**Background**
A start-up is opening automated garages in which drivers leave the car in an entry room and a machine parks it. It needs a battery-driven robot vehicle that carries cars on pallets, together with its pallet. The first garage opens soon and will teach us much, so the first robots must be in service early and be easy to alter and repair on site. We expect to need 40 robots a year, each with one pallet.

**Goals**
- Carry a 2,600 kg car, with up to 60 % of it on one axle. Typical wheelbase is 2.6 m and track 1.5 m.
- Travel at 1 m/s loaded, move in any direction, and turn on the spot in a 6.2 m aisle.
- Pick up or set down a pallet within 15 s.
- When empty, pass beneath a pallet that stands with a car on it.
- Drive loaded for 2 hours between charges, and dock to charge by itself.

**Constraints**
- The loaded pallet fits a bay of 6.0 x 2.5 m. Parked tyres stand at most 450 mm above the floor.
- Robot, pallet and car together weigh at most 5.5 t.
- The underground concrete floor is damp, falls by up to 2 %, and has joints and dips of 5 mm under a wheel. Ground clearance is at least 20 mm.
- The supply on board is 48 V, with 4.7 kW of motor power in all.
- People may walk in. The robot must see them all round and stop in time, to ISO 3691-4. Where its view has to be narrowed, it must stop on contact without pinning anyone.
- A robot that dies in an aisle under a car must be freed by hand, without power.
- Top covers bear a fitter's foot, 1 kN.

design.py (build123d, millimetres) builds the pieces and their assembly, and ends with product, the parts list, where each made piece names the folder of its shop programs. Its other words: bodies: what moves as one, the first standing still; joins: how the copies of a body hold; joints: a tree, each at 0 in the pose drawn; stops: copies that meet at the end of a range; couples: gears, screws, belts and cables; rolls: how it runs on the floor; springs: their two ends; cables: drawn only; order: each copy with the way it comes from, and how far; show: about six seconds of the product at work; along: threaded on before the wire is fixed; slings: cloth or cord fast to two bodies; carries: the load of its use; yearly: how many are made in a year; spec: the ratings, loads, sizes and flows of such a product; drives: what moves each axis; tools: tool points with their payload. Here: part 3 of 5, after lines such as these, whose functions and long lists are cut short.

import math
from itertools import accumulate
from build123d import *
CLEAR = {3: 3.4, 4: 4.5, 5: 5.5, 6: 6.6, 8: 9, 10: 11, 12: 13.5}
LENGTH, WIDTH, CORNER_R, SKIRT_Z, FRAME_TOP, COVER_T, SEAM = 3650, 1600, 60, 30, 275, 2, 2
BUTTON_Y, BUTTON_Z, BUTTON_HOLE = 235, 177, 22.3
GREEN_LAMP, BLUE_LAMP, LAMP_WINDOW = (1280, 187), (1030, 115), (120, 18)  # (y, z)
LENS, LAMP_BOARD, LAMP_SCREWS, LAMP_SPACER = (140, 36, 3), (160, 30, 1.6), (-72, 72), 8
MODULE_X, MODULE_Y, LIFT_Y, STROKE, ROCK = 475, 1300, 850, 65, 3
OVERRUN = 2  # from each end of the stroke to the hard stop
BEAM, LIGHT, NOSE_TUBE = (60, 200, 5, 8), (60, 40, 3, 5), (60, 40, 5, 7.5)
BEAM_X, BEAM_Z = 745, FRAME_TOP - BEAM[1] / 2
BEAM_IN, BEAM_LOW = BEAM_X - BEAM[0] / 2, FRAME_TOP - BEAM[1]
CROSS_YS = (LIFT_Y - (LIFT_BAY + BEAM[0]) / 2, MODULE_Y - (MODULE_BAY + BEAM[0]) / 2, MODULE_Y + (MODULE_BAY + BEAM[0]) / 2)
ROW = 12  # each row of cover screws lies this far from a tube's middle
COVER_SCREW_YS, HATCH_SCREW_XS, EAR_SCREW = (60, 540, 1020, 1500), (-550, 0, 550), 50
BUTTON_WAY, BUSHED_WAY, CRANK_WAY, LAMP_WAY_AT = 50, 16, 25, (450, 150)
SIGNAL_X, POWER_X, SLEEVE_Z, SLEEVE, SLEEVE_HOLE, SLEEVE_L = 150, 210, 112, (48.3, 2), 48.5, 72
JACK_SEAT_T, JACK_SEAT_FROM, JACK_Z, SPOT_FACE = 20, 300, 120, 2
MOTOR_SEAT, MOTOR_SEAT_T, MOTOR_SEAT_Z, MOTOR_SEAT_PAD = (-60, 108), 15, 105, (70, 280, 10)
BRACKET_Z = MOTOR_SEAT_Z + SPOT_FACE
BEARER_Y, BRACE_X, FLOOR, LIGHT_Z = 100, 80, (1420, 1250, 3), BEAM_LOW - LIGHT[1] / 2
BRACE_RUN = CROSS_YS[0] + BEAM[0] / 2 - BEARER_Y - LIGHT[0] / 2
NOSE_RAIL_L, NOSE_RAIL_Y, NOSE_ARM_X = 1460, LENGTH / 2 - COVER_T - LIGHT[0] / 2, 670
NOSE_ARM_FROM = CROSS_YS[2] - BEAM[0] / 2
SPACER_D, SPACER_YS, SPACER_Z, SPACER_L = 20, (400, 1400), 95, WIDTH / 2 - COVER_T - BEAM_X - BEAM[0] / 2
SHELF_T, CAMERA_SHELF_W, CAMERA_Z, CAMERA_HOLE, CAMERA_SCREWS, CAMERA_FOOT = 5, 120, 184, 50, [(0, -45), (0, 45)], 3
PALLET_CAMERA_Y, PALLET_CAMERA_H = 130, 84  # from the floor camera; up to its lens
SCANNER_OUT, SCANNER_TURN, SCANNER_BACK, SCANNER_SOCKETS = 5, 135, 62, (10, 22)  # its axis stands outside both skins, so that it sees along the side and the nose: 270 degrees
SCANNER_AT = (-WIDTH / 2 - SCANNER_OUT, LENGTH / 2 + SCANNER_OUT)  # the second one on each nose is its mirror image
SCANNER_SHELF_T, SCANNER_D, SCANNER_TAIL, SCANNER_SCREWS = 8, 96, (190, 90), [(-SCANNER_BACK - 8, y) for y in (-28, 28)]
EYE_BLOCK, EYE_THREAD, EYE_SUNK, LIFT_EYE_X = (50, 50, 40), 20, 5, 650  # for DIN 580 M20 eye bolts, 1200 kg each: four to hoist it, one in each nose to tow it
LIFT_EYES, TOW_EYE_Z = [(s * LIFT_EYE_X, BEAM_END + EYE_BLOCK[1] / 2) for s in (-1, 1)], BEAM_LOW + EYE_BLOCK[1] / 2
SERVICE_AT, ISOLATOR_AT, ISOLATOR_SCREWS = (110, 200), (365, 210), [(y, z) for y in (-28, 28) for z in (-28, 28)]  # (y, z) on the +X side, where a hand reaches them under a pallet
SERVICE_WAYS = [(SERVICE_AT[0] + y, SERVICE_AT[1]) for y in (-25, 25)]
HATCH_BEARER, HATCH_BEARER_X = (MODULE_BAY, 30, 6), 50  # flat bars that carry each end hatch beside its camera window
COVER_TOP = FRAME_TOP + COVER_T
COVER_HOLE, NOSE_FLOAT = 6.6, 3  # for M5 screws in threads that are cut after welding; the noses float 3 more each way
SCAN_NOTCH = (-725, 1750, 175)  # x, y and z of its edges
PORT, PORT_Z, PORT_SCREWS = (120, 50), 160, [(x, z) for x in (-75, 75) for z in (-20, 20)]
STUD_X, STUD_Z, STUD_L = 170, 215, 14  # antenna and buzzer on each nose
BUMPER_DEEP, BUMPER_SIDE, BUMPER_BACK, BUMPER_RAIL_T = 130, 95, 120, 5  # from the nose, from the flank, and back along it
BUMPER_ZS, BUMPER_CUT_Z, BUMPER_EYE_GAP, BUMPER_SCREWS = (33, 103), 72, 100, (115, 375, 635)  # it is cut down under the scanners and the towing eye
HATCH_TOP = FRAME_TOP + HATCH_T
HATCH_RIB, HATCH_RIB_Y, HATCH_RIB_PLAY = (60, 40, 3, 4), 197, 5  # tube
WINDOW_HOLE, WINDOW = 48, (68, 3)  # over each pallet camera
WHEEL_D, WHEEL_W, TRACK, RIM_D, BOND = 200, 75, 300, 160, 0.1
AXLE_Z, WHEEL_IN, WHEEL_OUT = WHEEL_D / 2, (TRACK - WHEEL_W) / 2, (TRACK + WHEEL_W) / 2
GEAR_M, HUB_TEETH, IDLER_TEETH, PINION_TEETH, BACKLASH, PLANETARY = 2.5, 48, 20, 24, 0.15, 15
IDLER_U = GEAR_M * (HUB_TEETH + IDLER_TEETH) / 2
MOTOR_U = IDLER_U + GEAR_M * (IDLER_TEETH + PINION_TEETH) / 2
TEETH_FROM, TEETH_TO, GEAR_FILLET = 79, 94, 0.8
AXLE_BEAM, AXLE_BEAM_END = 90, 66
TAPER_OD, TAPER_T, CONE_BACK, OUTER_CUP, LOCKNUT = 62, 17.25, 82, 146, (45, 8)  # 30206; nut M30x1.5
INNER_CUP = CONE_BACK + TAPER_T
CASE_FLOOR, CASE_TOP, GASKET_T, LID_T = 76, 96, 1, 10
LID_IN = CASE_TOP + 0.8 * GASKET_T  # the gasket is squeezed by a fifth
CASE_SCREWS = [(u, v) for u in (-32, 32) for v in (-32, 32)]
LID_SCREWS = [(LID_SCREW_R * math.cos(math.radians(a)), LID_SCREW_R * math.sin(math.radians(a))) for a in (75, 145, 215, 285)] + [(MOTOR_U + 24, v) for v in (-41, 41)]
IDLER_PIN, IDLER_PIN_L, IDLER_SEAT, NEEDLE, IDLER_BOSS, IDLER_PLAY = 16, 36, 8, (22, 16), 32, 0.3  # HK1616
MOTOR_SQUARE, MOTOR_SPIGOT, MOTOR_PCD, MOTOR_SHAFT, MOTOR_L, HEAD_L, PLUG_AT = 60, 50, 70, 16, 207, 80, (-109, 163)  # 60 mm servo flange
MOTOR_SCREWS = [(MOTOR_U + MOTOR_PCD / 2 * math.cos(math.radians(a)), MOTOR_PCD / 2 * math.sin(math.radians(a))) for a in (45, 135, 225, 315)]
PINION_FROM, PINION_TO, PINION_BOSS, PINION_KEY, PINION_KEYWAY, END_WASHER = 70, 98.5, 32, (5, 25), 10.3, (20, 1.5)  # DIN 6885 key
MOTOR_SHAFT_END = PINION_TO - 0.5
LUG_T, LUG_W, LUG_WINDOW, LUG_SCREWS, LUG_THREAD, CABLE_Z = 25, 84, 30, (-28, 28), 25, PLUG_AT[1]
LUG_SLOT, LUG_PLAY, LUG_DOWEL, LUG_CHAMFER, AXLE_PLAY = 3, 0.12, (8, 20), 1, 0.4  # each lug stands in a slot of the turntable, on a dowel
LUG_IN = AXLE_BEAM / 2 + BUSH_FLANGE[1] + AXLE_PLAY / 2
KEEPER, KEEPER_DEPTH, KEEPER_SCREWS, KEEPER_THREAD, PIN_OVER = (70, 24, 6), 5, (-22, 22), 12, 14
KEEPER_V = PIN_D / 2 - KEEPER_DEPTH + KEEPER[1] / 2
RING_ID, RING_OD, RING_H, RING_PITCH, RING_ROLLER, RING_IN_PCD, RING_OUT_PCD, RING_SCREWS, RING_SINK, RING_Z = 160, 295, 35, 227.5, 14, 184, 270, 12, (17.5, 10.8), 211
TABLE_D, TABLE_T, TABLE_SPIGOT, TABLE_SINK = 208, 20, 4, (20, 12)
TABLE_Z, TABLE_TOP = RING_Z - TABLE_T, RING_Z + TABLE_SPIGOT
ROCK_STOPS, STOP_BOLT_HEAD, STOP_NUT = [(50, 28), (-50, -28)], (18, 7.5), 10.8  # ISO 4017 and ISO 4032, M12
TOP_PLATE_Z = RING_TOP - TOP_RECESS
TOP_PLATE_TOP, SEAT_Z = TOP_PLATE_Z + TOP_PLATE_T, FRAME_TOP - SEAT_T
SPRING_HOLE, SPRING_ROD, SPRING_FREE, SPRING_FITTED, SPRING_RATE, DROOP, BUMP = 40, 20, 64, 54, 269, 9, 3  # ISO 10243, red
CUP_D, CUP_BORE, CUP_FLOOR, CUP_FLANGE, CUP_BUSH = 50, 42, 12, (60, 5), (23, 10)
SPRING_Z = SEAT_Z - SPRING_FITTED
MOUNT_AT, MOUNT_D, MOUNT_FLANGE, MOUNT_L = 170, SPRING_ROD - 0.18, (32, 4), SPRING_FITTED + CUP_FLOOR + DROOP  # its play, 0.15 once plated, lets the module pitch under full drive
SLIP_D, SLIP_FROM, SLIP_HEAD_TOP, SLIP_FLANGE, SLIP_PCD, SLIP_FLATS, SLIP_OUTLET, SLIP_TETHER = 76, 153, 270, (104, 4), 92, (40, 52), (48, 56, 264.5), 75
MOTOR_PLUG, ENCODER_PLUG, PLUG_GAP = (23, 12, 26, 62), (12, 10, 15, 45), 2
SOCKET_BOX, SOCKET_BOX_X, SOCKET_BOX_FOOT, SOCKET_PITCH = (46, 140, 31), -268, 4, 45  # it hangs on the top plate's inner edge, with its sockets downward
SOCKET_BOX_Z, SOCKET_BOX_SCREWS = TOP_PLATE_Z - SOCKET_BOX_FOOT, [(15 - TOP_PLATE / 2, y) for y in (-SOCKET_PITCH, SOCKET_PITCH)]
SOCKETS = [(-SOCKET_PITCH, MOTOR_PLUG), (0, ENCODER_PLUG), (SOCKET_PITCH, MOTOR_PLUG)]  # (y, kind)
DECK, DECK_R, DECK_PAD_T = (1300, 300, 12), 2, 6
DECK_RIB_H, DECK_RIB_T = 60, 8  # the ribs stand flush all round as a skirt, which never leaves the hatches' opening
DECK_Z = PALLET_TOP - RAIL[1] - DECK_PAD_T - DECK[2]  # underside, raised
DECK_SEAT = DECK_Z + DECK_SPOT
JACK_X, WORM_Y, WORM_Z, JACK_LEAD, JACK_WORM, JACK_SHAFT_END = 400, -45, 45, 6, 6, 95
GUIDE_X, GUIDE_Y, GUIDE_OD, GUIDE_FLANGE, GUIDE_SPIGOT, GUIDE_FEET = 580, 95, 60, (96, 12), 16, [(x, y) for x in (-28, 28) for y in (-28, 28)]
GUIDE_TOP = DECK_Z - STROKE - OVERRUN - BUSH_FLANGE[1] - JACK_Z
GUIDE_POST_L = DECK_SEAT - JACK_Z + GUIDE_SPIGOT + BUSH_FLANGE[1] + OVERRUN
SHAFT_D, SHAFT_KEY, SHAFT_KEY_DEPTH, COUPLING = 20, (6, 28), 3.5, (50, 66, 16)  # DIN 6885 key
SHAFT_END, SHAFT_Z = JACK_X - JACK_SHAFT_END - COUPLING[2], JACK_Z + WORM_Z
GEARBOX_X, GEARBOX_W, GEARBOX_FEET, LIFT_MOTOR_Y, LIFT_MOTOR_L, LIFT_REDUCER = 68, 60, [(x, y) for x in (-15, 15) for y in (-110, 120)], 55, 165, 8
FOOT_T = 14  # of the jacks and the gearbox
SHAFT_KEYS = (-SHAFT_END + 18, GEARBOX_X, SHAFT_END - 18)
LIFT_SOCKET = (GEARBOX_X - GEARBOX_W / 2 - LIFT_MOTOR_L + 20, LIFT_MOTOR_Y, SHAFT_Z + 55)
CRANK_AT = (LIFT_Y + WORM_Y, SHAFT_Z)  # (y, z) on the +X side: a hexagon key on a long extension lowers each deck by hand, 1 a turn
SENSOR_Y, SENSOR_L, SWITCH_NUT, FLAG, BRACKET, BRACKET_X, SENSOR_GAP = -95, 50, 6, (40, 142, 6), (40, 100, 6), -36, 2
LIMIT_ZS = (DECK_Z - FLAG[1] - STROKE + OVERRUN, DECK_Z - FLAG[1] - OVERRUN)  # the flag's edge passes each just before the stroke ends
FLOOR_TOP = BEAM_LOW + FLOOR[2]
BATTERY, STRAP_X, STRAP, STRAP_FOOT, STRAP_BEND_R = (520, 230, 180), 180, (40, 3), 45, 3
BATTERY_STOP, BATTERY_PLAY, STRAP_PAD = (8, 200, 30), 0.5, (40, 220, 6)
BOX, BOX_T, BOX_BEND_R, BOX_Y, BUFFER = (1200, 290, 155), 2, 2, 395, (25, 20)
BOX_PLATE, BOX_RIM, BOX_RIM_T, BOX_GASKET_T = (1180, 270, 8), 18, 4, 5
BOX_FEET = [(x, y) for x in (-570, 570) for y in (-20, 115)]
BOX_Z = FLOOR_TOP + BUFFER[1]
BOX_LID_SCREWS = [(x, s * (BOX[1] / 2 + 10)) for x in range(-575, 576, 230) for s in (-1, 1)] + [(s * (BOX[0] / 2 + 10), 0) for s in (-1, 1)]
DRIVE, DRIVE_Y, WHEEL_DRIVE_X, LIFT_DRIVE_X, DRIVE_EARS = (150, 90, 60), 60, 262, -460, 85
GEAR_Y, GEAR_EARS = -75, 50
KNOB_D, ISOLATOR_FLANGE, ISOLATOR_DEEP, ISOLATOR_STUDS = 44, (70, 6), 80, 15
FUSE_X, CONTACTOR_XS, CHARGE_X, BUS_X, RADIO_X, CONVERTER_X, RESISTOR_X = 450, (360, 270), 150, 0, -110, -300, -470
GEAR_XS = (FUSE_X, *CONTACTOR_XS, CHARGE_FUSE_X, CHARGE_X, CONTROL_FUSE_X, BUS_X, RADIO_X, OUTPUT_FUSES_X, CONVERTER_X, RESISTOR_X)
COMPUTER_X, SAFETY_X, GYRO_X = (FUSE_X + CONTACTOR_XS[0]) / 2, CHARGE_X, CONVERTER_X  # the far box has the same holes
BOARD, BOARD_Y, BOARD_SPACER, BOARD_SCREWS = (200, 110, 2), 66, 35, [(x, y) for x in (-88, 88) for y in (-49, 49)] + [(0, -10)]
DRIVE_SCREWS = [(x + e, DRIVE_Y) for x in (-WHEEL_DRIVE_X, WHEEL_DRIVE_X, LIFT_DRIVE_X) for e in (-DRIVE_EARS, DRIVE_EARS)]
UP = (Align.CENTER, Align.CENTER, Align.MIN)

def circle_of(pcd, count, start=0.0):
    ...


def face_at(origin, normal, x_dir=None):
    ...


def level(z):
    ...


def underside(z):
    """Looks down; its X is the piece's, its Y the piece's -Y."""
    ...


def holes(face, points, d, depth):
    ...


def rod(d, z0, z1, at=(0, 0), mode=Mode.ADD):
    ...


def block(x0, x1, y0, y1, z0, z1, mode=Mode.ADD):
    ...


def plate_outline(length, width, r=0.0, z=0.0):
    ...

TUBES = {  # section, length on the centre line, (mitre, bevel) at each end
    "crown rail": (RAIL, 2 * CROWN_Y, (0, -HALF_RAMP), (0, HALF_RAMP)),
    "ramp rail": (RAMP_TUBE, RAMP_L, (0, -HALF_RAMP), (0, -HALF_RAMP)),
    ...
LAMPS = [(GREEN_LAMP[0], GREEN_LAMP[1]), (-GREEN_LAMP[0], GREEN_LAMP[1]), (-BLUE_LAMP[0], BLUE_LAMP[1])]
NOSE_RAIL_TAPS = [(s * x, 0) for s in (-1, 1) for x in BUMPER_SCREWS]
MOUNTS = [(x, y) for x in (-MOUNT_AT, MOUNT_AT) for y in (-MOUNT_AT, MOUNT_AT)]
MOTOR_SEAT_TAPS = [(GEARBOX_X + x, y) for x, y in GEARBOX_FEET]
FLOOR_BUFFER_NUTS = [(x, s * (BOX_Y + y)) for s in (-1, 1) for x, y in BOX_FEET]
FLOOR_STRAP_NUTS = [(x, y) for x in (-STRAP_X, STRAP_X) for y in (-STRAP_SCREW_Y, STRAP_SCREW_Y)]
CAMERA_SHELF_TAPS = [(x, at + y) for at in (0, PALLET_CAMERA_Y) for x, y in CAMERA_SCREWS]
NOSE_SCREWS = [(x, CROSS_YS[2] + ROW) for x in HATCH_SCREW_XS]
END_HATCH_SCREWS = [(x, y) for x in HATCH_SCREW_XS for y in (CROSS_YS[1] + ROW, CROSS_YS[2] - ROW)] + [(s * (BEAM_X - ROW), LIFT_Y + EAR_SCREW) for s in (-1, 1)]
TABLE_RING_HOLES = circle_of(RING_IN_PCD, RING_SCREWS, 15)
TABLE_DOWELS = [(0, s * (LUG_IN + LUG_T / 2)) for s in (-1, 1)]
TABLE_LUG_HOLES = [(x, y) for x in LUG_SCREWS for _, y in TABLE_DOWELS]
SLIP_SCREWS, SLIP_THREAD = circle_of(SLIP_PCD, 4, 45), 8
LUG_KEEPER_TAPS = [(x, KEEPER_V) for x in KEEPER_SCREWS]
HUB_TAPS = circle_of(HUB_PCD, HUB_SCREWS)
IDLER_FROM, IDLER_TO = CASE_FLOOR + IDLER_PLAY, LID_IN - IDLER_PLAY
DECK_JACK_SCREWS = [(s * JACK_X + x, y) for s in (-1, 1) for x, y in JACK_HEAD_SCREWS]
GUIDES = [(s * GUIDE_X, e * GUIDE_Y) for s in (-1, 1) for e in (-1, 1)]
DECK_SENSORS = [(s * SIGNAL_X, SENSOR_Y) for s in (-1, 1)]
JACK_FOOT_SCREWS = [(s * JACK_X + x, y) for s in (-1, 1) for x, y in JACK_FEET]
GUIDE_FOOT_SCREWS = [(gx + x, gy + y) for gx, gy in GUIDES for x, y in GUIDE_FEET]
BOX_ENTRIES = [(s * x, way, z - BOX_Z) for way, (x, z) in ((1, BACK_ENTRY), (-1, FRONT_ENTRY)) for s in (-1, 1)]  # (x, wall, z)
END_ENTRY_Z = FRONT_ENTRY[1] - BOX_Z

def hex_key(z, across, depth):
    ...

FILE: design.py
def make_bumper():
    """It lies on the +Y nose and goes round both corners, clear of the floating nose. Its foam switches within 10, and gives 80."""
    x, y, (low, high) = WIDTH / 2, LENGTH / 2, BUMPER_ZS
    side, skin, front, back = x + BUMPER_SIDE, x + NOSE_FLOAT, y + BUMPER_DEEP, y - BUMPER_BACK
    face, screws = face_at((0, front, 0), (0, 1, 0), (-1, 0, 0)), [(at, LIGHT_Z) for at, _ in NOSE_RAIL_TAPS]
    with BuildPart() as bumper:
        with BuildSketch(level(low)) as plan:
            Polygon((skin, y), (skin, back), (side, back), (side, front), (-side, front), (-side, back), (-skin, back), (-skin, y), align=None)
            fillet(plan.vertices().group_by(Axis.X)[0], BUMPER_SIDE - SCANNER_OUT)
            fillet(plan.vertices().group_by(Axis.X)[-1], BUMPER_SIDE - SCANNER_OUT)
        extrude(amount=high - low)
        for s in (-1, 1):
            block(s * side, -s * (SCAN_NOTCH[0] + 25), back, front, BUMPER_CUT_Z, high, mode=Mode.SUBTRACT)
        block(-BUMPER_EYE_GAP / 2, BUMPER_EYE_GAP / 2, y, front, BUMPER_CUT_Z, high, mode=Mode.SUBTRACT)
        holes(face, screws, CLEAR[5], BUMPER_DEEP)
        holes(face, screws, 13, BUMPER_DEEP - BUMPER_RAIL_T)
    return bumper.part


CHARGING_DEEP, SERVICE_DEEP = 30, 20


def port_body(deep):
    block(-88, 88, -34, 34, -deep, 0)
    block(1 - PORT[0] / 2, PORT[0] / 2 - 1, 1 - PORT[1] / 2, PORT[1] / 2 - 1, 0, 4)
    holes(level(0), PORT_SCREWS, 6, 12)


def make_charging_block():
    """The charger's sprung contacts reach it over the bumper."""
    with BuildPart() as port:
        port_body(CHARGING_DEEP)
        for x in (-30, 30):
            block(x - 20, x + 20, -16, 16, 4, 8)  # contact plates
    return port.part


def make_service_panel():
    with BuildPart() as port:
        port_body(SERVICE_DEEP)
        for x, d, high in ((-44, 26, 12), (-14, 26, 10), (16, 26, 12), (45, 22, 9)):  # key switch, reset button, brake release, socket for the pendant and an outside supply
            rod(d, 4, high, at=(x, 0))
    return port.part


def make_scanner():
    """It looks toward +X, and scans 50 over its foot: under the stop buttons, over the bumpers."""
    with BuildPart() as scanner:
        rod(SCANNER_D, 0, 38)
        block(-SCANNER_BACK, 0, -40, 40, 0, 38)
        with Locations((0, 0, 38)):
            Cone(36, 42, 28, align=UP)
        rod(86, 66, 80)
        block(-SCANNER_BACK - 16, -SCANNER_BACK, -36, 36, 0, 6)
        holes(level(6), SCANNER_SCREWS, CLEAR[5], 6)
    return scanner.part


def camera(lens_z):
    """Its lens ends at lens_z: under its foot, or over its top."""
    with BuildPart() as body:
        block(-35, 35, -35, 35, 0, 50)
        fillet(body.edges().filter_by(Axis.Z), 6)
        block(-20, 20, -53, 53, 0, CAMERA_FOOT)
        rod(CAMERA_HOLE - 4, *sorted((0, lens_z)))
        holes(level(lens_z) if lens_z > 0 else underside(lens_z), [(0, 0)], 20, 3)
        holes(level(CAMERA_FOOT), CAMERA_SCREWS, CLEAR[5], CAMERA_FOOT)
    return body.part


def make_camera():
    return camera(-14)


def make_pallet_camera():
    """The two read a code label under each end of the pallet: its number, offset and skew. The robot moves true under it before it lifts."""
    return camera(PALLET_CAMERA_H)


def make_antenna():
    with BuildPart() as antenna:
        rod(54, -22, 0)
        fillet(antenna.edges().group_by(Axis.Z)[0], 12)
        rod(12, 0, STUD_L)
    return antenna.part


def make_buzzer():
    with BuildPart() as buzzer:
        rod(48, -22, 0)
        chamfer(buzzer.edges().group_by(Axis.Z)[0], 3)
        rod(16, -22, -14, mode=Mode.SUBTRACT)
        rod(12, 0, STUD_L)
    return buzzer.part


BATTERY_POLE = (60, 142, 16)  # y, z, how far it stands out


def make_battery():
    with BuildPart() as battery:
        Box(*BATTERY, align=UP)
        fillet(battery.edges().filter_by(Axis.Z), 8)
        y, z, out = BATTERY_POLE
        with Locations(*[face_at((0, s * y, z), (1, 0, 0)).location for s in (-1, 1)]):
            Cylinder(14, BATTERY[0] + 2 * out)  # power poles and the management board's sockets
    return battery.part


def make_servo_drive():
    length, width, high = DRIVE
    with BuildPart() as drive:
        Box(length, width, high, align=UP)
        Box(2 * DRIVE_EARS + 14, width, 4, align=UP)
        with Locations((0, -8, high)):
            with GridLocations(10, 0, 9, 1):
                Box(5, width - 40, 16, mode=Mode.SUBTRACT)  # cooling fins
        holes(level(4), [(-DRIVE_EARS, 0), (DRIVE_EARS, 0)], CLEAR[4], 4)
    return drive.part


GEAR_H, RAIL_H = 70, 7.5  # terminals on top of the switchgear; DIN rail


def gear_foot(width, xs=(0,)):
    block(-width / 2, width / 2, -GEAR_EARS - 7, GEAR_EARS + 7, 0, 4)
    holes(level(4), [(x, y) for x in xs for y in (-GEAR_EARS, GEAR_EARS)], CLEAR[4], 4)


def terminals(z):
    for y in (-20, 20):
        rod(14, z, GEAR_H, at=(0, y))


def make_contactor():
    with BuildPart() as contactor:
        gear_foot(30)
        rod(66, 0, 58)
        terminals(58)
    return contactor.part


def make_fuse_holder():
    with BuildPart() as holder:
        gear_foot(36)
        block(-18, 18, -38, 38, 4, 50)
        terminals(50)
    return holder.part


def make_isolator():
    """Its flange lies on the main beam, at z = 0; its body passes through the beam, and its knob through the cover."""
    (side, thick), knob = ISOLATOR_FLANGE, SPACER_L + COVER_T + 2
    with BuildPart() as isolator:
        extrude(plate_outline(side, side, 6), amount=thick)
        rod(BUTTON_WAY - 2, 10 - ISOLATOR_DEEP, 0)
        for x in (-ISOLATOR_STUDS, ISOLATOR_STUDS):
            rod(14, -ISOLATOR_DEEP, 10 - ISOLATOR_DEEP, at=(x, 0))
        rod(KNOB_D, thick, knob)
        block(-20, 20, -5, 5, knob, knob + 15)
        holes(level(thick), ISOLATOR_SCREWS, CLEAR[5], thick)
    return isolator.part


def make_housed_unit(width, fins=0, xs=(0,)):
    with BuildPart() as unit:
        gear_foot(width, xs)
        block(-width / 2, width / 2, -40, 40, 4, GEAR_H)
        if fins:
            with Locations(*[(s * width / 2, 0, 12 + k * 50 / fins) for s in (-1, 1) for k in range(fins)]):
                Box(16, 80, 25 / fins, mode=Mode.SUBTRACT)
    return unit.part


def make_din_rail():
    """IEC 60715 top-hat rail, 35 x 7.5."""
    with BuildPart() as rail:
        block(-13.5, 13.5, -60, 60, 0, RAIL_H)
        block(-17.5, 17.5, -60, 60, RAIL_H - 1, RAIL_H)
        block(-12.5, 12.5, -60, 60, 1, RAIL_H, mode=Mode.SUBTRACT)
        holes(level(1), [(0, -GEAR_EARS), (0, GEAR_EARS)], CLEAR[4], 1)
    return rail.part


def make_safety_controller():
    with BuildPart() as unit:
        block(-50, 50, -40, 40, RAIL_H - 4, GEAR_H)
        block(-17.5, 17.5, -40, 40, RAIL_H - 1, RAIL_H, mode=Mode.SUBTRACT)
        block(-16, 16, -40, 40, 0, RAIL_H, mode=Mode.SUBTRACT)
    return unit.part


def make_standoff():
    with BuildPart() as standoff:
        extrude(hex_key(0, 7, 0), amount=BOARD_SPACER)
        rod(4, -6, 0)
        holes(level(BOARD_SPACER), [(0, 0)], 4, 10)
    return standoff.part


# ================================================================ where each copy sits, what holds it, and when it goes in
PLACES, BODIES, JOINS, ORDER = {}, {"frame": []}, [], []
JOINTS, STOPS, SPRINGS, SLINGS, COUPLES, DRIVES, TYRES, CABLES = [], [], [], [], [], [], [], []
ENDS = (Rot(0, 0, 0), Rot(0, 0, 180))  # the robot and the pallet are alike when turned half round
TOP, BOTTOM, FLIP = (0, 0, 1), (0, 0, -1), Rot(180, 0, 0)
ALONG_X = face_at((0, 0, 0), (1, 0, 0), (0, 1, 0)).location  # Z toward +X, Y up
ALONG_Y = face_at((0, 0, 0), (0, 1, 0), (-1, 0, 0)).location  # Z toward +Y, Y up
SCANNER_PLACES = [Pos(-s * SCANNER_AT[0], SCANNER_AT[1], BEAM_LOW) * Rot(0, 0, 90 - s * (SCANNER_TURN - 90)) for s in (-1, 1)]


def point(place, *at):
    return [round(v, 3) for v in (place * Pos(*at)).position]


def heading(place, way=TOP):
    return [round(v, 5) for v in (place * Pos(*way)).position - place.position]


def add(name, place, body="frame"):
    PLACES.setdefault(name, []).append(place)
    copy = f"{name}-{len(PLACES[name])}"
    BODIES.setdefault(body, []).append(copy)
    return copy


def put(steps, copies, way=None, travel=0):
    steps.append({"put": copies, "from": list(way), "travel": travel} if way else {"put": copies})

def fit(steps, name, places, body="frame", way=None, travel=0, on=(), how="weld"):
    """Adds copies in one step, and joins each to the copies in on."""
    copies = [add(name, place, body) for place in places]
    put(steps, copies, way, travel)
    JOINS.extend([copy, other, how] for copy in copies for other in on)
    return copies


def screw(steps, name, face, points, body="frame", travel=60):
    """Those in the drive modules and lifts are set with thread locker."""
    return fit(steps, name, [face * Pos(*p) for p in points], body, heading(face), travel)


def plug_in(steps, name, socket, body, aside):
    """Screws a plug onto the socket's thread; it comes from aside."""
    fit(steps, name, [socket * Pos(0, 0, PLUG_GAP)], body)
    steps[-1]["path"] = [[15 * v for v in heading(socket)], [250 * v for v in aside]]


def fit_group(steps, name, inner, way, travel):
    steps.append({"group": name, "steps": inner})
    put(steps, ["@" + name], way, travel)


def hinge(name, on, at, axis, span=None):
    JOINTS.append({"name": name, "type": "hinge", "on": on, "moves": name, "at": at, "axis": axis, **({"range": [-span, span]} if span else {})})


def lay_frame():
    # The welded frame is stress-relieved before its pads are milled
    steps, lengthwise = ORDER, Rot(0, 0, 90)
    beams = fit(steps, "Main beam", [end * Pos(BEAM_X, 0, BEAM_Z) * lengthwise for end in ENDS])
    bearers = fit(steps, "Bearer", [end * Pos(0, BEARER_Y, LIGHT_Z) for end in ENDS], way=BOTTOM, travel=60, on=beams)
    braces = []
    for end, bearer, beam_pair in zip(ENDS, bearers, (beams, beams[::-1])):
        inner, middle, outer = fit(steps, "Cross member", [end * Pos(0, y, BEAM_Z) for y in CROSS_YS], way=TOP, travel=220, on=beams)
        for member, y, xs in zip((inner, middle, outer), CROSS_YS, ((SIGNAL_X, POWER_X), (SIGNAL_X, POWER_X), (SIGNAL_X,))):
            fit(steps, "Cable sleeve", [end * Pos(s * x, y, SLEEVE_Z) * ALONG_Y for s in (-1, 1) for x in xs], way=heading(end, (0, 1, 0)), travel=90, on=[member])
        brace_y = BEARER_Y + LIGHT[0] / 2 + BRACE_RUN / 2
        braces += fit(steps, "Brace", [end * turn * Pos(BRACE_X + BRACE_RUN / 2, brace_y, 0) * Rot(0, 0, 45) for turn in (Pos(0, 0, LIGHT_Z), Pos(0, 0, LIGHT_Z) * Rot(0, 180, 0))], way=BOTTOM, travel=60, on=[bearer, inner])
        lift = end * Pos(0, LIFT_Y, 0)
        for beam, turn in zip(beam_pair, ENDS):
            fit(steps, "Module seat", [end * Pos(0, MODULE_Y, SEAT_Z) * turn * Pos(MODULE_X, 0, 0)], way=TOP, travel=40, on=[beam, middle, outer])
            fit(steps, "Jack seat", [lift * turn * Pos(JACK_X, 0, JACK_Z + SPOT_FACE - JACK_SEAT_T)], way=TOP, travel=200, on=[beam, inner, middle])
        seat = fit(steps, "Motor seat", [lift * Pos(0, 0, BRACKET_Z - MOTOR_SEAT_T)], way=TOP, travel=200, on=[inner, middle])
        fit(steps, "Switch bracket", [lift * Pos(BRACKET_X, SENSOR_Y, BRACKET_Z + BRACKET[1] / 2) * ALONG_X], way=TOP, travel=200, on=seat)
        fit(steps, "Camera shelf", [end * Pos(0, MODULE_Y, CAMERA_Z - SHELF_T)], way=TOP, travel=120, on=[middle, outer])
        fit(steps, "Hatch bearer", [end * Pos(s * HATCH_BEARER_X, MODULE_Y, FRAME_TOP - HATCH_BEARER[1] / 2) * lengthwise for s in (-1, 1)], way=TOP, travel=50, on=[middle, outer])
        arms = fit(steps, "Nose arm", [end * Pos(s * NOSE_ARM_X, NOSE_ARM_FROM + TUBES["nose arm"][1] / 2, LIGHT_Z) * lengthwise for s in (-1, 1)], way=BOTTOM, travel=60, on=[outer])
        rail = fit(steps, "Nose rail", [end * Pos(0, NOSE_RAIL_Y, LIGHT_Z) * Rot(0, 0, 180)], way=BOTTOM, travel=60, on=arms)
        for arm, scanner_place in zip(arms, SCANNER_PLACES):
            fit(steps, "Scanner shelf", [end * scanner_place], way=TOP, travel=220, on=[arm, *rail])
        fit(steps, "Eye block", [end * Pos(*at, FRAME_TOP - EYE_SUNK) for at in LIFT_EYES], way=heading(end, (0, 1, 0)), travel=60, on=[outer])
        fit(steps, "Eye block", [end * Pos(0, LENGTH / 2 - COVER_T - EYE_SUNK, TOW_EYE_Z) * ALONG_Y], way=TOP, travel=60, on=rail)
        fit(steps, "Cover spacer", [end * Pos(WIDTH / 2 - COVER_T, s * y, SPACER_Z) * ALONG_X * FLIP for s in (-1, 1) for y in SPACER_YS], way=heading(end, (1, 0, 0)), travel=60, on=beam_pair[:1])
    bench = []
    floor = fit(bench, "Floor plate", [Pos(0, 0, BEAM_LOW)], on=bearers + braces)
    fit(bench, "Clinch nut", [Pos(*at, BEAM_LOW) * FLIP for at in FLOOR_BUFFER_NUTS + FLOOR_STRAP_NUTS], way=BOTTOM, travel=10, on=floor, how="press")
    fit_group(steps, "floor", bench, TOP, 220)
    fit(steps, "Battery stop", [end * Rot(0, 0, 90 * k) * Pos((BATTERY[k] + BATTERY_STOP[0]) / 2 + BATTERY_PLAY, 0, FLOOR_TOP + BATTERY_STOP[2] / 2) for end in ENDS for k in (0, 1)], way=TOP, travel=220, on=floor)
    for end, beam in zip(ENDS, beams):
        fit(steps, "Rib rest", [end * Pos(BEAM_IN, s * HATCH_RIB_Y, FRAME_TOP - HATCH_RIB[1]) * Rot(0, 0, -90) * FLIP for s in (-1, 1)], way=TOP, travel=90, on=[beam])


def lay_wheel(steps, side, n, rocker, beam):
    """One side of a module: gear case, motor, spur stage, hub and wheel."""
    wheel, idler, pinion = f"wheel {n}", f"idler {n}", f"pinion {n}"
    out, back, at_motor, at_idler = heading(side), heading(side, BOTTOM), side * Pos(MOTOR_U, 0, 0), side * Pos(IDLER_U, 0, 0)
    case = fit(steps, "Gear case", [side], rocker, out, 130)
    screw(steps, "Sunk screw M8x25", side * Pos(0, 0, CASE_FLOOR), CASE_SCREWS, rocker)
    fit(steps, "Idler pin", [at_idler * Pos(0, 0, CASE_FLOOR - IDLER_SEAT)], rocker, out, 60, case, "press")
    bench, motor, shaft = [], add("Wheel motor", at_motor, rocker), add("Wheel motor shaft", at_motor, pinion)
    put(bench, [motor, shaft])
    keyway = face_at((MOTOR_SHAFT / 2 - 3, 0, (PINION_FROM + MOTOR_SHAFT_END) / 2), (1, 0, 0), (0, 0, 1)).location
    fit(bench, "Pinion key", [at_motor * keyway], pinion, heading(side, (1, 0, 0)), 50)
    fit_group(steps, f"wheel motor {n}", bench, back, 320)
    screw(steps, "Sunk screw M5x20", side * Pos(0, 0, CASE_FLOOR), MOTOR_SCREWS, rocker)
    plug_in(steps, "Motor plug", at_motor * Pos(0, CABLE_Z - AXLE_Z, PLUG_AT[0]), rocker, heading(side, (1, 0, 0)))
    small, = fit(steps, "Pinion", [at_motor], pinion, out, 140)
    fit(steps, "End washer", [at_motor * Pos(0, 0, PINION_TO)], pinion, out, 120)
    screw(steps, "Button screw M5x12", at_motor * Pos(0, 0, PINION_TO + END_WASHER[1]), [(0, 0)], pinion)
    bench = []
    middle, = fit(bench, "Idler", [at_idler * Rot(0, 0, 180 / IDLER_TEETH)], idler)
    fit(bench, "Needle bearing", [at_idler * Pos(0, 0, (IDLER_FROM + IDLER_TO - NEEDLE[1]) / 2)], idler, out, 30, [middle], "press")
    fit_group(steps, idler + " with bearing", bench, out, 140)
    inner_bearing, outer_bearing = side * Pos(0, 0, INNER_CUP) * FLIP, side * Pos(0, 0, OUTER_CUP)
    fit(steps, "Bearing cone", [inner_bearing], rocker, out, 130)
    bench = []
    hub, = fit(bench, "Hub gear", [side], wheel)
    fit(bench, "Bearing cup", [inner_bearing], wheel, back, 40, [hub], "press")
    fit(bench, "Bearing cup", [outer_bearing], wheel, out, 50, [hub], "press")
    fit_group(steps, f"hub {n}", bench, out, 130)
    fit(steps, "Bearing cone", [outer_bearing], rocker, out, 70)
    fit(steps, "Axle nut", [side * Pos(0, 0, OUTER_CUP + TAPER_T)], rocker, out, 50)
    fit(steps, "Case gasket", [side * Pos(0, 0, (CASE_TOP + LID_IN - GASKET_T) / 2)], rocker, out, 120)
    bench = []
    lid = fit(bench, "Case lid", [side * Pos(0, 0, LID_IN)], rocker)
    fit(bench, "Hub seal", [side * Pos(0, 0, LID_IN)], rocker, back, 20, lid, "press")
    fit_group(steps, f"lid {n}", bench, out, 120)
    screw(steps, "Button screw M5x20", side * Pos(0, 0, LID_IN + LID_T), LID_SCREWS, rocker)
    bench = []
    centre = fit(bench, "Wheel centre", [side], wheel)
    tyre, = fit(bench, "Tyre", [side], wheel, out, 90, centre, "glue")  # a wheel caster pours the tread on the blasted, primed rim and cures it
    fit_group(steps, f"tyred wheel {n}", bench, out, 110)
    screw(steps, "Sunk screw M6x20", side * Pos(0, 0, WHEEL_OUT), HUB_TAPS, wheel)
    for name, at in ((wheel, side), (idler, at_idler), (pinion, at_motor)):
        hinge(name, rocker, point(at, 0, 0, TRACK / 2 if name == wheel else TEETH_TO), [-1, 0, 0])
    COUPLES.append({"follows": idler, "drive": wheel, "ratio": -HUB_TEETH / IDLER_TEETH, "between": [middle, hub]})
    COUPLES.append({"follows": pinion, "drive": idler, "ratio": -IDLER_TEETH / PINION_TEETH, "between": [small, middle]})
    torque = 1.27 * PLANETARY * HUB_TEETH / PINION_TEETH * 0.9  # nine tenths reach the wheel
    DRIVES.append({"joint": wheel, "by": [motor, shaft], "rated": round(torque), "peak": 100, "speed": 573, "brake": True})  # 1 m/s
    TYRES.append([wheel, tyre])


def lay_module(module, n):
    sprung, swivel, rocker, steps = f"suspension {n}", f"swivel {n}", f"rocker {n}", []
    lugs, along = [module * turn * Pos(0, LUG_IN, AXLE_Z) * ALONG_Y for turn in ENDS], heading(module, (0, 1, 0))
    table = fit(steps, "Turntable", [module * Pos(0, 0, TABLE_Z)], swivel)
    fit(steps, "Lug dowel", [module * Pos(*at, TABLE_Z + LUG_SLOT - LUG_DOWEL[1] / 2) for at in TABLE_DOWELS], swivel, BOTTOM, 40, table, "press")
    fit(steps, "Yoke lug", lugs, swivel, BOTTOM, 40)
    screw(steps, "Cap screw M12x30", module * Pos(0, 0, TABLE_TOP - TABLE_SINK[1]), TABLE_LUG_HOLES, swivel)
    rock_stop_z = AXLE_Z + AXLE_BEAM / 2 / math.cos(math.radians(ROCK)) + (ROCK_STOPS[0][0] + STOP_BOLT_HEAD[0] / 2) * math.tan(math.radians(ROCK))
    rock_bolts = []
    for stop in [module * Pos(*p) * Rot(0, 0, 90) for p in ROCK_STOPS]:
        bench = []
        rock_bolts += fit(bench, "Stop bolt", [stop * Pos(0, 0, rock_stop_z + STOP_BOLT_HEAD[1]) * FLIP], swivel)
        fit(bench, "Stop bolt nut", [stop * Pos(0, 0, TABLE_Z - STOP_NUT)], swivel, TOP, 40)
        fit_group(steps, f"rocker stop {len(PLACES['Stop bolt'])}", bench, BOTTOM, 100)
    put(steps, [add("Slewing ring inner", module * Pos(0, 0, RING_Z), swivel), add("Slewing ring outer", module * Pos(0, 0, RING_Z), sprung)], TOP, 60)
    screw(steps, "Cap screw M10x35", module * Pos(0, 0, TABLE_Z) * FLIP, TABLE_RING_HOLES, swivel)
    bench, mounts, cups = [], [module * Pos(*at) for at in MOUNTS], []
    plate = fit(bench, "Top plate", [module * Pos(0, 0, TOP_PLATE_Z)], sprung)
    for mount in mounts:
        press = []
        cups += fit(press, "Spring cup", [mount * Pos(0, 0, SPRING_Z)], sprung, on=plate, how="press")
        fit(press, "Cup bush", [mount * Pos(0, 0, SPRING_Z - (CUP_FLOOR + CUP_BUSH[1]) / 2)], sprung, BOTTOM, 20, cups[-1:], "press")
        fit_group(bench, f"cup {len(PLACES['Spring cup'])}", press, TOP, 70)
    pads = fit(bench, "Module pad", [module * Pos(0, y, TOP_PLATE_TOP) for y in (-MOUNT_AT, MOUNT_AT)], sprung, TOP, 20, plate, "glue")
    fit_group(steps, f"top plate {n}", bench, TOP, 70)
    screw(steps, "Cap screw M10x35", module * Pos(0, 0, RING_Z + RING_SINK[1]) * FLIP, circle_of(RING_OUT_PCD, RING_SCREWS), sprung)
    put(steps, [add("Slip ring rotor", module * Pos(0, 0, TABLE_TOP), swivel), add("Slip ring stator", module * Pos(0, 0, TOP_PLATE_TOP), sprung)], TOP, 120)
    screw(steps, "Cap screw M4x10", module * Pos(0, 0, TABLE_TOP + SLIP_FLANGE[1]), SLIP_SCREWS, swivel, 70)
    screw(steps, "Cap screw M4x8", module * Pos(0, 0, TOP_PLATE_TOP + 1), [(SLIP_TETHER, 0)], sprung)
    fit(steps, "Socket box", [module * Pos(0, 0, SOCKET_BOX_Z)], sprung, BOTTOM, 150)
    screw(steps, "Button screw M5x12", module * Pos(0, 0, SOCKET_BOX_Z) * FLIP, SOCKET_BOX_SCREWS, sprung)
    bench, sides = [], [module * turn * Pos(0, 0, AXLE_Z) * ALONG_X for turn in ENDS]
    beam, = fit(bench, "Axle beam", [module * Pos(0, 0, AXLE_Z)], rocker)
    for turn, side in zip(ENDS, sides):
        bush = module * turn * Pos(0, AXLE_BEAM / 2, AXLE_Z) * ALONG_Y
        fit(bench, "Bush", [bush], rocker, heading(bush), 40, [beam], "press")
        fit(bench, "Stub axle", [side], rocker, heading(side), 50, [beam], "press")
    fit_group(steps, f"axle {n}", bench, BOTTOM, 110)
    fit(steps, "Rocker pin", [module * Pos(0, 0, AXLE_Z) * ALONG_Y], swivel, along, 300)
    fit(steps, "Keeper", [lugs[0] * Pos(0, KEEPER_V, LUG_T)], swivel, TOP, 10)
    steps[-1] = {"put": steps[-1]["put"], "path": [[0, 0, 8], [200 * v for v in along]]}
    screw(steps, "Cap screw M6x16", lugs[0] * Pos(0, 0, LUG_T + KEEPER[2]), LUG_KEEPER_TAPS, swivel)
    JOINTS.append({"name": sprung, "type": "slide", "on": "frame", "moves": sprung, "at": point(module, 0, 0, SPRING_Z), "axis": [0, 0, 1], "range": [-DROOP, BUMP]})
    hinge(swivel, sprung, point(module, 0, 0, RING_Z), [0, 0, 1])
    hinge(rocker, swivel, point(module, 0, 0, AXLE_Z), along, ROCK)  # evens the load on its two wheels over a rough floor
    STOPS.extend({"joint": rocker, "at": a, "between": [beam, bolt]} for a, bolt in zip((-ROCK, ROCK), rock_bolts))
    for k, side in enumerate(sides):
        lay_wheel(steps, side, 2 * n - 1 + k, rocker, beam)
    springs = fit(steps, "Module spring", [mount * Pos(0, 0, SPRING_Z) for mount in mounts], sprung, TOP, 70)
    SPRINGS.extend({"copy": spring, "from": ["frame", point(mount, 0, 0, SEAT_Z)], "to": [sprung, point(mount, 0, 0, SPRING_Z)]} for spring, mount in zip(springs, mounts))
    fit_group(ORDER, f"module {n}", steps, BOTTOM, 280)
    sleeves = fit(ORDER, "Mount sleeve", [mount * Pos(0, 0, SEAT_Z - MOUNT_L) for mount in mounts], way=BOTTOM, travel=270)
    screw(ORDER, "Cap screw M10x90", module * Pos(0, 0, SEAT_Z - MOUNT_L - MOUNT_FLANGE[1]) * FLIP, MOUNTS, travel=280)
    for y, kind in SOCKETS:
        screw(ORDER, "Motor plug" if kind is MOTOR_PLUG else "Encoder plug", module * Pos(SOCKET_BOX_X, y, SOCKET_BOX_Z - PLUG_GAP) * FLIP, [(0, 0)], sprung, 250)
    STOPS.extend([{"joint": sprung, "at": -DROOP, "between": [cups[0], sleeves[0]]}, {"joint": sprung, "at": BUMP, "between": [pads[0], f"Module seat-{n}"]}])


def lay_lift(lift, n):
    deck, shaft, across, against = f"lift {n}", f"cross shaft {n}", heading(lift, (1, 0, 0)), heading(lift, (-1, 0, 0))
    fit(ORDER, "Proximity switch", [lift * Pos(-SENSOR_GAP, SENSOR_Y, z) * ALONG_X for z in LIMIT_ZS], way=against, travel=60)
    fit(ORDER, "Switch nut", [lift * Pos(BRACKET_X - SWITCH_NUT, SENSOR_Y, z) * ALONG_X for z in LIMIT_ZS], way=against, travel=30)
    bench, axis = [], lift * Pos(0, WORM_Y, SHAFT_Z)
    fit(bench, "Cross shaft", [axis], shaft)
    keys = [axis * Pos(x, 0, SHAFT_D / 2 - SHAFT_KEY_DEPTH) for x in SHAFT_KEYS]
    fit(bench, "Shaft key", keys[1:2], shaft, TOP, 20)
    motor, output = add("Lift motor", lift * Pos(GEARBOX_X, 0, MOTOR_SEAT_Z)), add("Lift motor output", axis * Pos(GEARBOX_X, 0, 0) * ALONG_X, shaft)
    put(bench, [motor, output], across, 450)
    fit(bench, "Shaft key", keys[::2], shaft, TOP, 20)
    JOINTS.append({"name": deck, "type": "slide", "on": "frame", "moves": deck, "at": point(lift, 0, 0, DECK_Z), "axis": [0, 0, 1], "range": [-STROKE - OVERRUN, OVERRUN]})
    hinge(shaft, "frame", point(axis, 0, 0, 0), across)
    for k, (s, way) in enumerate(((-1, against), (1, across))):
        jack, nut = lift * Pos(s * JACK_X, 0, JACK_Z), f"worm wheel {n}.{k + 1}"
        coupling, = fit(bench, "Coupling", [axis * Pos(s * (SHAFT_END + COUPLING[2] / 2), 0, 0) * ALONG_X], shaft, way, 60, [f"Cross shaft-{n}"], "clamp")
        parts = [add("Jack housing", jack), add("Jack worm", jack * Pos(0, WORM_Y, WORM_Z) * ALONG_X, shaft), add("Jack worm wheel", jack, nut), add("Jack screw", lift * Pos(s * JACK_X, 0, DECK_SEAT), deck), add("Jack bellows", jack, deck)]
        put(bench, parts, way, 60)
        SLINGS.append([parts[4], "frame", deck])
        JOINS.append([coupling, parts[1], "clamp"])
        hinge(nut, "frame", point(jack, 0, 0, WORM_Z), [0, 0, 1])
        COUPLES.append({"follows": nut, "drive": deck, "ratio": -360 / JACK_LEAD, "between": [parts[2], parts[3]], "unit": True})
        if s > 0:
            COUPLES.append({"follows": shaft, "drive": nut, "ratio": JACK_WORM, "between": [parts[1], parts[2]], "unit": True})
    fit_group(ORDER, f"jacks {n}", bench, TOP, 260)
    screw(ORDER, "Cap screw M8x25", lift * Pos(0, 0, MOTOR_SEAT_Z + FOOT_T), MOTOR_SEAT_TAPS)
    plug_in(ORDER, "Motor plug", lift * Pos(*LIFT_SOCKET) * ALONG_X * FLIP, "frame", TOP)
    bench, rib_z = [], DECK_Z - DECK_RIB_H / 2
    plate = fit(bench, "Lift deck", [lift * Pos(0, 0, DECK_Z)], deck)
    ribs = fit(bench, "Deck rib", [lift * Pos(0, s * (DECK[1] - DECK_RIB_T) / 2, rib_z) for s in (-1, 1)], deck, BOTTOM, 70, plate)
    fit(bench, "Deck end rib", [lift * Pos(s * (DECK[0] - DECK_RIB_T) / 2, 0, rib_z) * Rot(0, 0, 90) for s in (-1, 1)], deck, BOTTOM, 70, plate + ribs)
    fit(bench, "Switch flag", [lift * Pos(0, SENSOR_Y, DECK_Z - FLAG[1] / 2) * ALONG_X], deck, BOTTOM, 60, plate)
    fit(bench, "Deck pad", [lift * Pos(0, 0, DECK_Z + DECK[2])], deck, TOP, 20, plate, "glue")
    fit(bench, "Proximity switch", [lift * Pos(*at, DECK_Z + DECK[2] + DECK_PAD_T - SENSOR_GAP) for at in DECK_SENSORS], deck, TOP, 60)
    fit(bench, "Switch nut", [lift * Pos(*at, DECK_Z - SWITCH_NUT) for at in DECK_SENSORS], deck, BOTTOM, 50)
    for k, at in enumerate(GUIDES):
        guide, press = lift * Pos(*at, JACK_Z), []
        housing = fit(press, "Guide housing", [guide])
        upper, = fit(press, "Bush", [guide * Pos(0, 0, GUIDE_TOP)], way=TOP, travel=40, on=housing, how="press")
        lower, = fit(press, "Bush", [guide * Pos(0, 0, -GUIDE_SPIGOT) * FLIP], way=BOTTOM, travel=40, on=housing, how="press")
        post, = fit(press, "Guide post", [lift * Pos(*at, DECK_SEAT - GUIDE_POST_L)], deck, BOTTOM, 250)
        fit_group(bench, f"guide {n}.{k + 1}", press, BOTTOM, 160)
        screw(bench, "Sunk screw M12x30", lift * Pos(0, 0, DECK_Z + DECK[2]), [at], deck)
    # The deck goes in with its guides hanging on it. Run right down, it places guides and jacks, which are then screwed tight through it
    fit_group(ORDER, f"deck {n}", bench, TOP, 200)
    screw(ORDER, "Sunk screw M10x25", lift * Pos(0, 0, DECK_Z + DECK[2]), DECK_JACK_SCREWS, deck)
    screw(ORDER, "Cap screw M8x25", lift * Pos(0, 0, JACK_Z + GUIDE_FLANGE[1]), GUIDE_FOOT_SCREWS, travel=250)
    screw(ORDER, "Cap screw M12x30", lift * Pos(0, 0, JACK_Z + FOOT_T), JACK_FOOT_SCREWS, travel=250)
    for name, points in (("Jack access plug", JACK_FOOT_SCREWS), ("Guide access plug", GUIDE_FOOT_SCREWS)):
        fit(ORDER, name, [lift * Pos(*at, DECK_Z + DECK[2]) for at in points], deck, TOP, 30, plate, "press")
    STOPS.extend([{"joint": deck, "at": OVERRUN, "between": [post, lower]}, {"joint": deck, "at": -STROKE - OVERRUN, "between": [plate[0], upper]}])
    force = 2390 * LIFT_REDUCER * 0.95 * JACK_WORM * 2 * math.pi / JACK_LEAD * 0.24  # gearbox 95 %, jacks 24 %
    DRIVES.append({"joint": deck, "by": [motor, output], "rated": round(force, -3), "peak": 50000, "speed": 6, "brake": True})  # the jacks lock themselves; the motor has no brake


SWITCHGEAR = (  # what stands at each x of the inner row, in the power box and in the computer box
    dict(zip(GEAR_XS, ("Fuse holder", "Contactor", "Contactor", "Charge fuse", "Contactor", "Control fuse", "Bus block", "Radio switch", "Output fuses", "Converter", "Brake resistor"))),
    {COMPUTER_X: "Computer", BUS_X: "Bus block", RADIO_X: "Radio switch", GYRO_X: "Gyro", RESISTOR_X: "Brake resistor"})
COMPUTER_EARS = (CONTACTOR_XS[0] - COMPUTER_X, FUSE_X - COMPUTER_X)


def lay_box(end, gear):
    box, bench, steps, n = end * Pos(0, BOX_Y, BOX_Z), [], [], ENDS.index(end) + 1
    floor, rim_top = box * Pos(0, 0, BOX_T + BOX_PLATE[2]), box * Pos(0, 0, BOX[2] + BOX_RIM_T)
    fit(ORDER, "Box mount", [box * Pos(*at, -BUFFER[1]) for at in BOX_FEET], way=TOP, travel=220)
    trough = fit(bench, "Control box", [box])
    faces = [box * turn * Pos(BOX[0] / 2, 0, 0) * ALONG_X for turn in ENDS]
    walls = fit(bench, "Box end", [face * Pos(0, 0, -BOX_T) for face in faces], way=TOP, travel=170, on=trough)
    fit(bench, "Box rim", [box * Pos(0, 0, BOX[2])], way=TOP, travel=20, on=trough + walls)
    entries = [(box * Pos(x, wall * BOX[1] / 2, z) * ENDS[wall < 0] * ALONG_Y, trough[0]) for x, wall, z in BOX_ENTRIES]
    for entry, wall in entries + [(face * Pos(0, END_ENTRY_Z), wall) for face, wall in zip(faces, walls)]:
        frame = add("Entry plate", entry)
        put(bench, [frame, add("Entry grommets", entry)], heading(entry), 30)
        JOINS.append([frame, wall, "press"])
    fit_group(ORDER, f"control box {n}", bench, TOP, 200)
    fit(steps, "Mounting plate", [box * Pos(0, 0, BOX_T)])
    if SAFETY_X not in gear:
        rail = fit(steps, "DIN rail", [floor * Pos(SAFETY_X, GEAR_Y, 0)], way=TOP, travel=110)
        fit(steps, "Safety controller", [floor * Pos(SAFETY_X, GEAR_Y, 0)], on=rail, how="clamp")
        steps[-1]["path"] = [[v * 105 for v in heading(end, (0, 1, 0))], [0, 0, 110]]
        screw(steps, "Cap screw M4x8", floor * Pos(SAFETY_X, GEAR_Y, 1), [(0, -GEAR_EARS), (0, GEAR_EARS)])
    fit(steps, "Wheel drive", [floor * Pos(s * WHEEL_DRIVE_X, DRIVE_Y, 0) for s in (-1, 1)], way=TOP, travel=110)
    fit(steps, "Lift drive", [floor * Pos(LIFT_DRIVE_X, DRIVE_Y, 0)], way=TOP, travel=110)
    ears = list(DRIVE_SCREWS)
    for x, name in gear.items():
        fit(steps, name, [floor * Pos(x, GEAR_Y, 0)], way=TOP, travel=110)
        ears += [(x + dx, GEAR_Y + e) for dx in (COMPUTER_EARS if name == "Computer" else (0,)) for e in (-GEAR_EARS, GEAR_EARS)]
    screw(steps, "Cap screw M4x10", floor * Pos(0, 0, 4), ears)
    board = floor * Pos(0, BOARD_Y, 0)
    screw(steps, "Board standoff", board, BOARD_SCREWS)
    fit(steps, "Distribution board", [board * Pos(0, 0, BOARD_SPACER)], way=TOP, travel=80)
    screw(steps, "Cap screw M4x8", board * Pos(0, 0, BOARD_SPACER + BOARD[2]), BOARD_SCREWS)
    fit_group(ORDER, f"control gear {n}", steps, TOP, 200)
    screw(ORDER, "Button screw M6x16", floor, BOX_FEET, travel=190)
    bench, lid_at = [], rim_top * Pos(0, 0, 0.7 * BOX_GASKET_T)  # the foam is squeezed by 30 %
    lid = fit(bench, "Box lid", [lid_at])
    fit(bench, "Box gasket", [lid_at * Pos(0, 0, -BOX_GASKET_T)], way=BOTTOM, travel=20, on=lid, how="glue")
    fit_group(ORDER, f"box lid {n}", bench, TOP, 60)
    screw(ORDER, "Button screw M5x12", lid_at * Pos(0, 0, BOX_T), BOX_LID_SCREWS)


def lay_sensors(end):
    shelf = end * Pos(0, MODULE_Y, CAMERA_Z)
    for scanner_place in SCANNER_PLACES:
        scanner = end * scanner_place * Pos(0, 0, SCANNER_SHELF_T)
        fit(ORDER, "Scanner", [scanner], way=TOP, travel=200)
        screw(ORDER, "Button screw M5x12", scanner * Pos(0, 0, 6), SCANNER_SCREWS)
    fit(ORDER, "Camera", [shelf], way=TOP, travel=120)
    fit(ORDER, "Pallet camera", [shelf * Pos(0, PALLET_CAMERA_Y, 0)], way=TOP, travel=120)
    screw(ORDER, "Button screw M5x8", shelf * Pos(0, 0, CAMERA_FOOT), CAMERA_SHELF_TAPS)


def lay_port(bench, name, face):
    fit(bench, name, [face * Pos(0, 0, -COVER_T)], way=heading(face, BOTTOM), travel=300)
    screw(bench, "Button screw M6x10", face, PORT_SCREWS)


def lay_grommets(bench, sheet, face, points, name="Blind grommet"):
    fit(bench, name, [face * Pos(*at) for at in points], way=heading(face), travel=20, on=sheet, how="snap")

def lay_covers(end, powered):
    """The +X side and the +Y end. Those next to the power box have the isolator, the service panel, the ways to the jacks and the charging block."""
    beam_face, skin, out, ahead = end * Pos(BEAM_X + BEAM[0] / 2, 0, 0) * ALONG_X, end * Pos(WIDTH / 2, 0, 0) * ALONG_X, heading(end, (1, 0, 0)), heading(end, (0, 1, 0))
    feet, n = [(y + e, z) for y, z in LAMPS for e in LAMP_SCREWS], ENDS.index(end) + 1
    ways = [(s * LAMP_WAY_AT[0], LAMP_WAY_AT[1]) for s in (-1, 1)] + SERVICE_WAYS * powered
    fit(ORDER, "Cable bush", [beam_face * Pos(*at, -BEAM[0]) * FLIP for at in ways], way=heading(beam_face, BOTTOM), travel=70, on=[f"Main beam-{n}"], how="press")
    fit(ORDER, "Cable bush", [end * Pos(SIGNAL_X, NOSE_RAIL_Y - LIGHT[0] / 2, LIGHT_Z) * ALONG_Y * FLIP], way=heading(end, (0, -1, 0)), travel=70, on=[f"Nose rail-{n}"], how="press")
    fit(ORDER, "Lamp spacer", [beam_face * Pos(*at) for at in feet], way=out, travel=30)
    fit(ORDER, "Lamp board", [beam_face * Pos(y, z, LAMP_SPACER) * ENDS[y < 0] for y, z in LAMPS], way=out, travel=30)
    screw(ORDER, "Cap screw M4x16", beam_face * Pos(0, 0, LAMP_SPACER + LAMP_BOARD[2]), feet)
    if powered:
        fit(ORDER, "Isolator", [beam_face * Pos(*ISOLATOR_AT)], way=out, travel=110)
        screw(ORDER, "Button screw M5x12", beam_face * Pos(*ISOLATOR_AT, ISOLATOR_FLANGE[1]), ISOLATOR_SCREWS)
    names = ("Service side cover", "Crank side cover") if powered else ("Side cover", "Lamp side cover")
    for name, way, lamps in zip(names, (1, -1), ({"Green lens": GREEN_LAMP}, {"Green lens": GREEN_LAMP, "Blue lens": BLUE_LAMP})):
        bench, button, inward = [], skin * Pos(way * BUTTON_Y, BUTTON_Z), heading(skin, BOTTOM)
        cover = fit(bench, name, [end])
        for lens, (y, z) in lamps.items():
            fit(bench, lens, [skin * Pos(way * y, z, -COVER_T - LENS[2])], way=inward, travel=80, on=cover, how="glue")
        put(bench, [add("Stop button", button), add("Stop button head", button)], out, 30)
        fit(bench, "Stop button nut", [button], way=inward, travel=80)
        fit(bench, "Stop button contacts", [button], way=inward, travel=80)
        if powered:
            lay_grommets(bench, cover, skin, [(way * CRANK_AT[0], CRANK_AT[1])])
        if powered and way > 0:
            lay_port(bench, "Service panel", skin * Pos(*SERVICE_AT))
        fit_group(ORDER, f"{name.lower()} {n}", bench, out, 100)
        screw(ORDER, "Button screw M5x8", end * Pos(0, 0, COVER_TOP), [(BEAM_X + ROW, way * y) for y in COVER_SCREW_YS])
        screw(ORDER, "Cover screw M5x8", skin, [(way * y, SPACER_Z) for y in SPACER_YS])
    bench, front, top = [], end * Pos(0, LENGTH / 2, 0) * ALONG_Y, end * Pos(0, 0, COVER_TOP)
    wall = fit(bench, "Charging nose wall" if powered else "Nose wall", [end])
    roof = fit(bench, "Nose top", [end * Pos(0, 0, FRAME_TOP)], way=TOP, travel=20, on=wall)
    lay_grommets(bench, roof, top, LIFT_EYES)
    lay_grommets(bench, wall, front, [(0, TOW_EYE_Z)])
    if powered:
        lay_port(bench, "Charging block", front * Pos(0, PORT_Z))
    studs = [end * Pos(s * STUD_X, LENGTH / 2, STUD_Z) * ALONG_Y * FLIP for s in (-1, 1)]
    for name, stud in zip(("Antenna", "Buzzer"), studs):
        fit(bench, name, [stud], way=ahead, travel=30)
    fit(bench, "Switch nut", [stud * Pos(0, 0, COVER_T) for stud in studs], way=heading(front, BOTTOM), travel=300)
    fit_group(ORDER, f"nose {n}", bench, None, 0)
    ORDER[-1]["path"] = [[4 * v for v in ahead], [0, 0, 270]]  # down over the scanners, then onto the cable bushes
    screw(ORDER, "Button screw M5x8", top, NOSE_SCREWS)
    fit(ORDER, "Bumper edge", [end], way=ahead, travel=200)
    screw(ORDER, "Button screw M5x12", front * Pos(0, LIGHT_Z, BUMPER_RAIL_T), NOSE_RAIL_TAPS, travel=150)
    bench = []
    lid = fit(bench, "End hatch", [end * Pos(0, 0, FRAME_TOP)])
    fit(bench, "Camera window", [end * Pos(0, MODULE_Y + PALLET_CAMERA_Y, FRAME_TOP - WINDOW[1])], way=BOTTOM, travel=20, on=lid, how="glue")
    fit_group(ORDER, f"end hatch {n}", bench, None, 0)
    ORDER[-1]["path"] = [[0, 0, 10], [1000 * v for v in ahead]]
    screw(ORDER, "Button screw M5x12", end * Pos(0, 0, HATCH_TOP), END_HATCH_SCREWS)
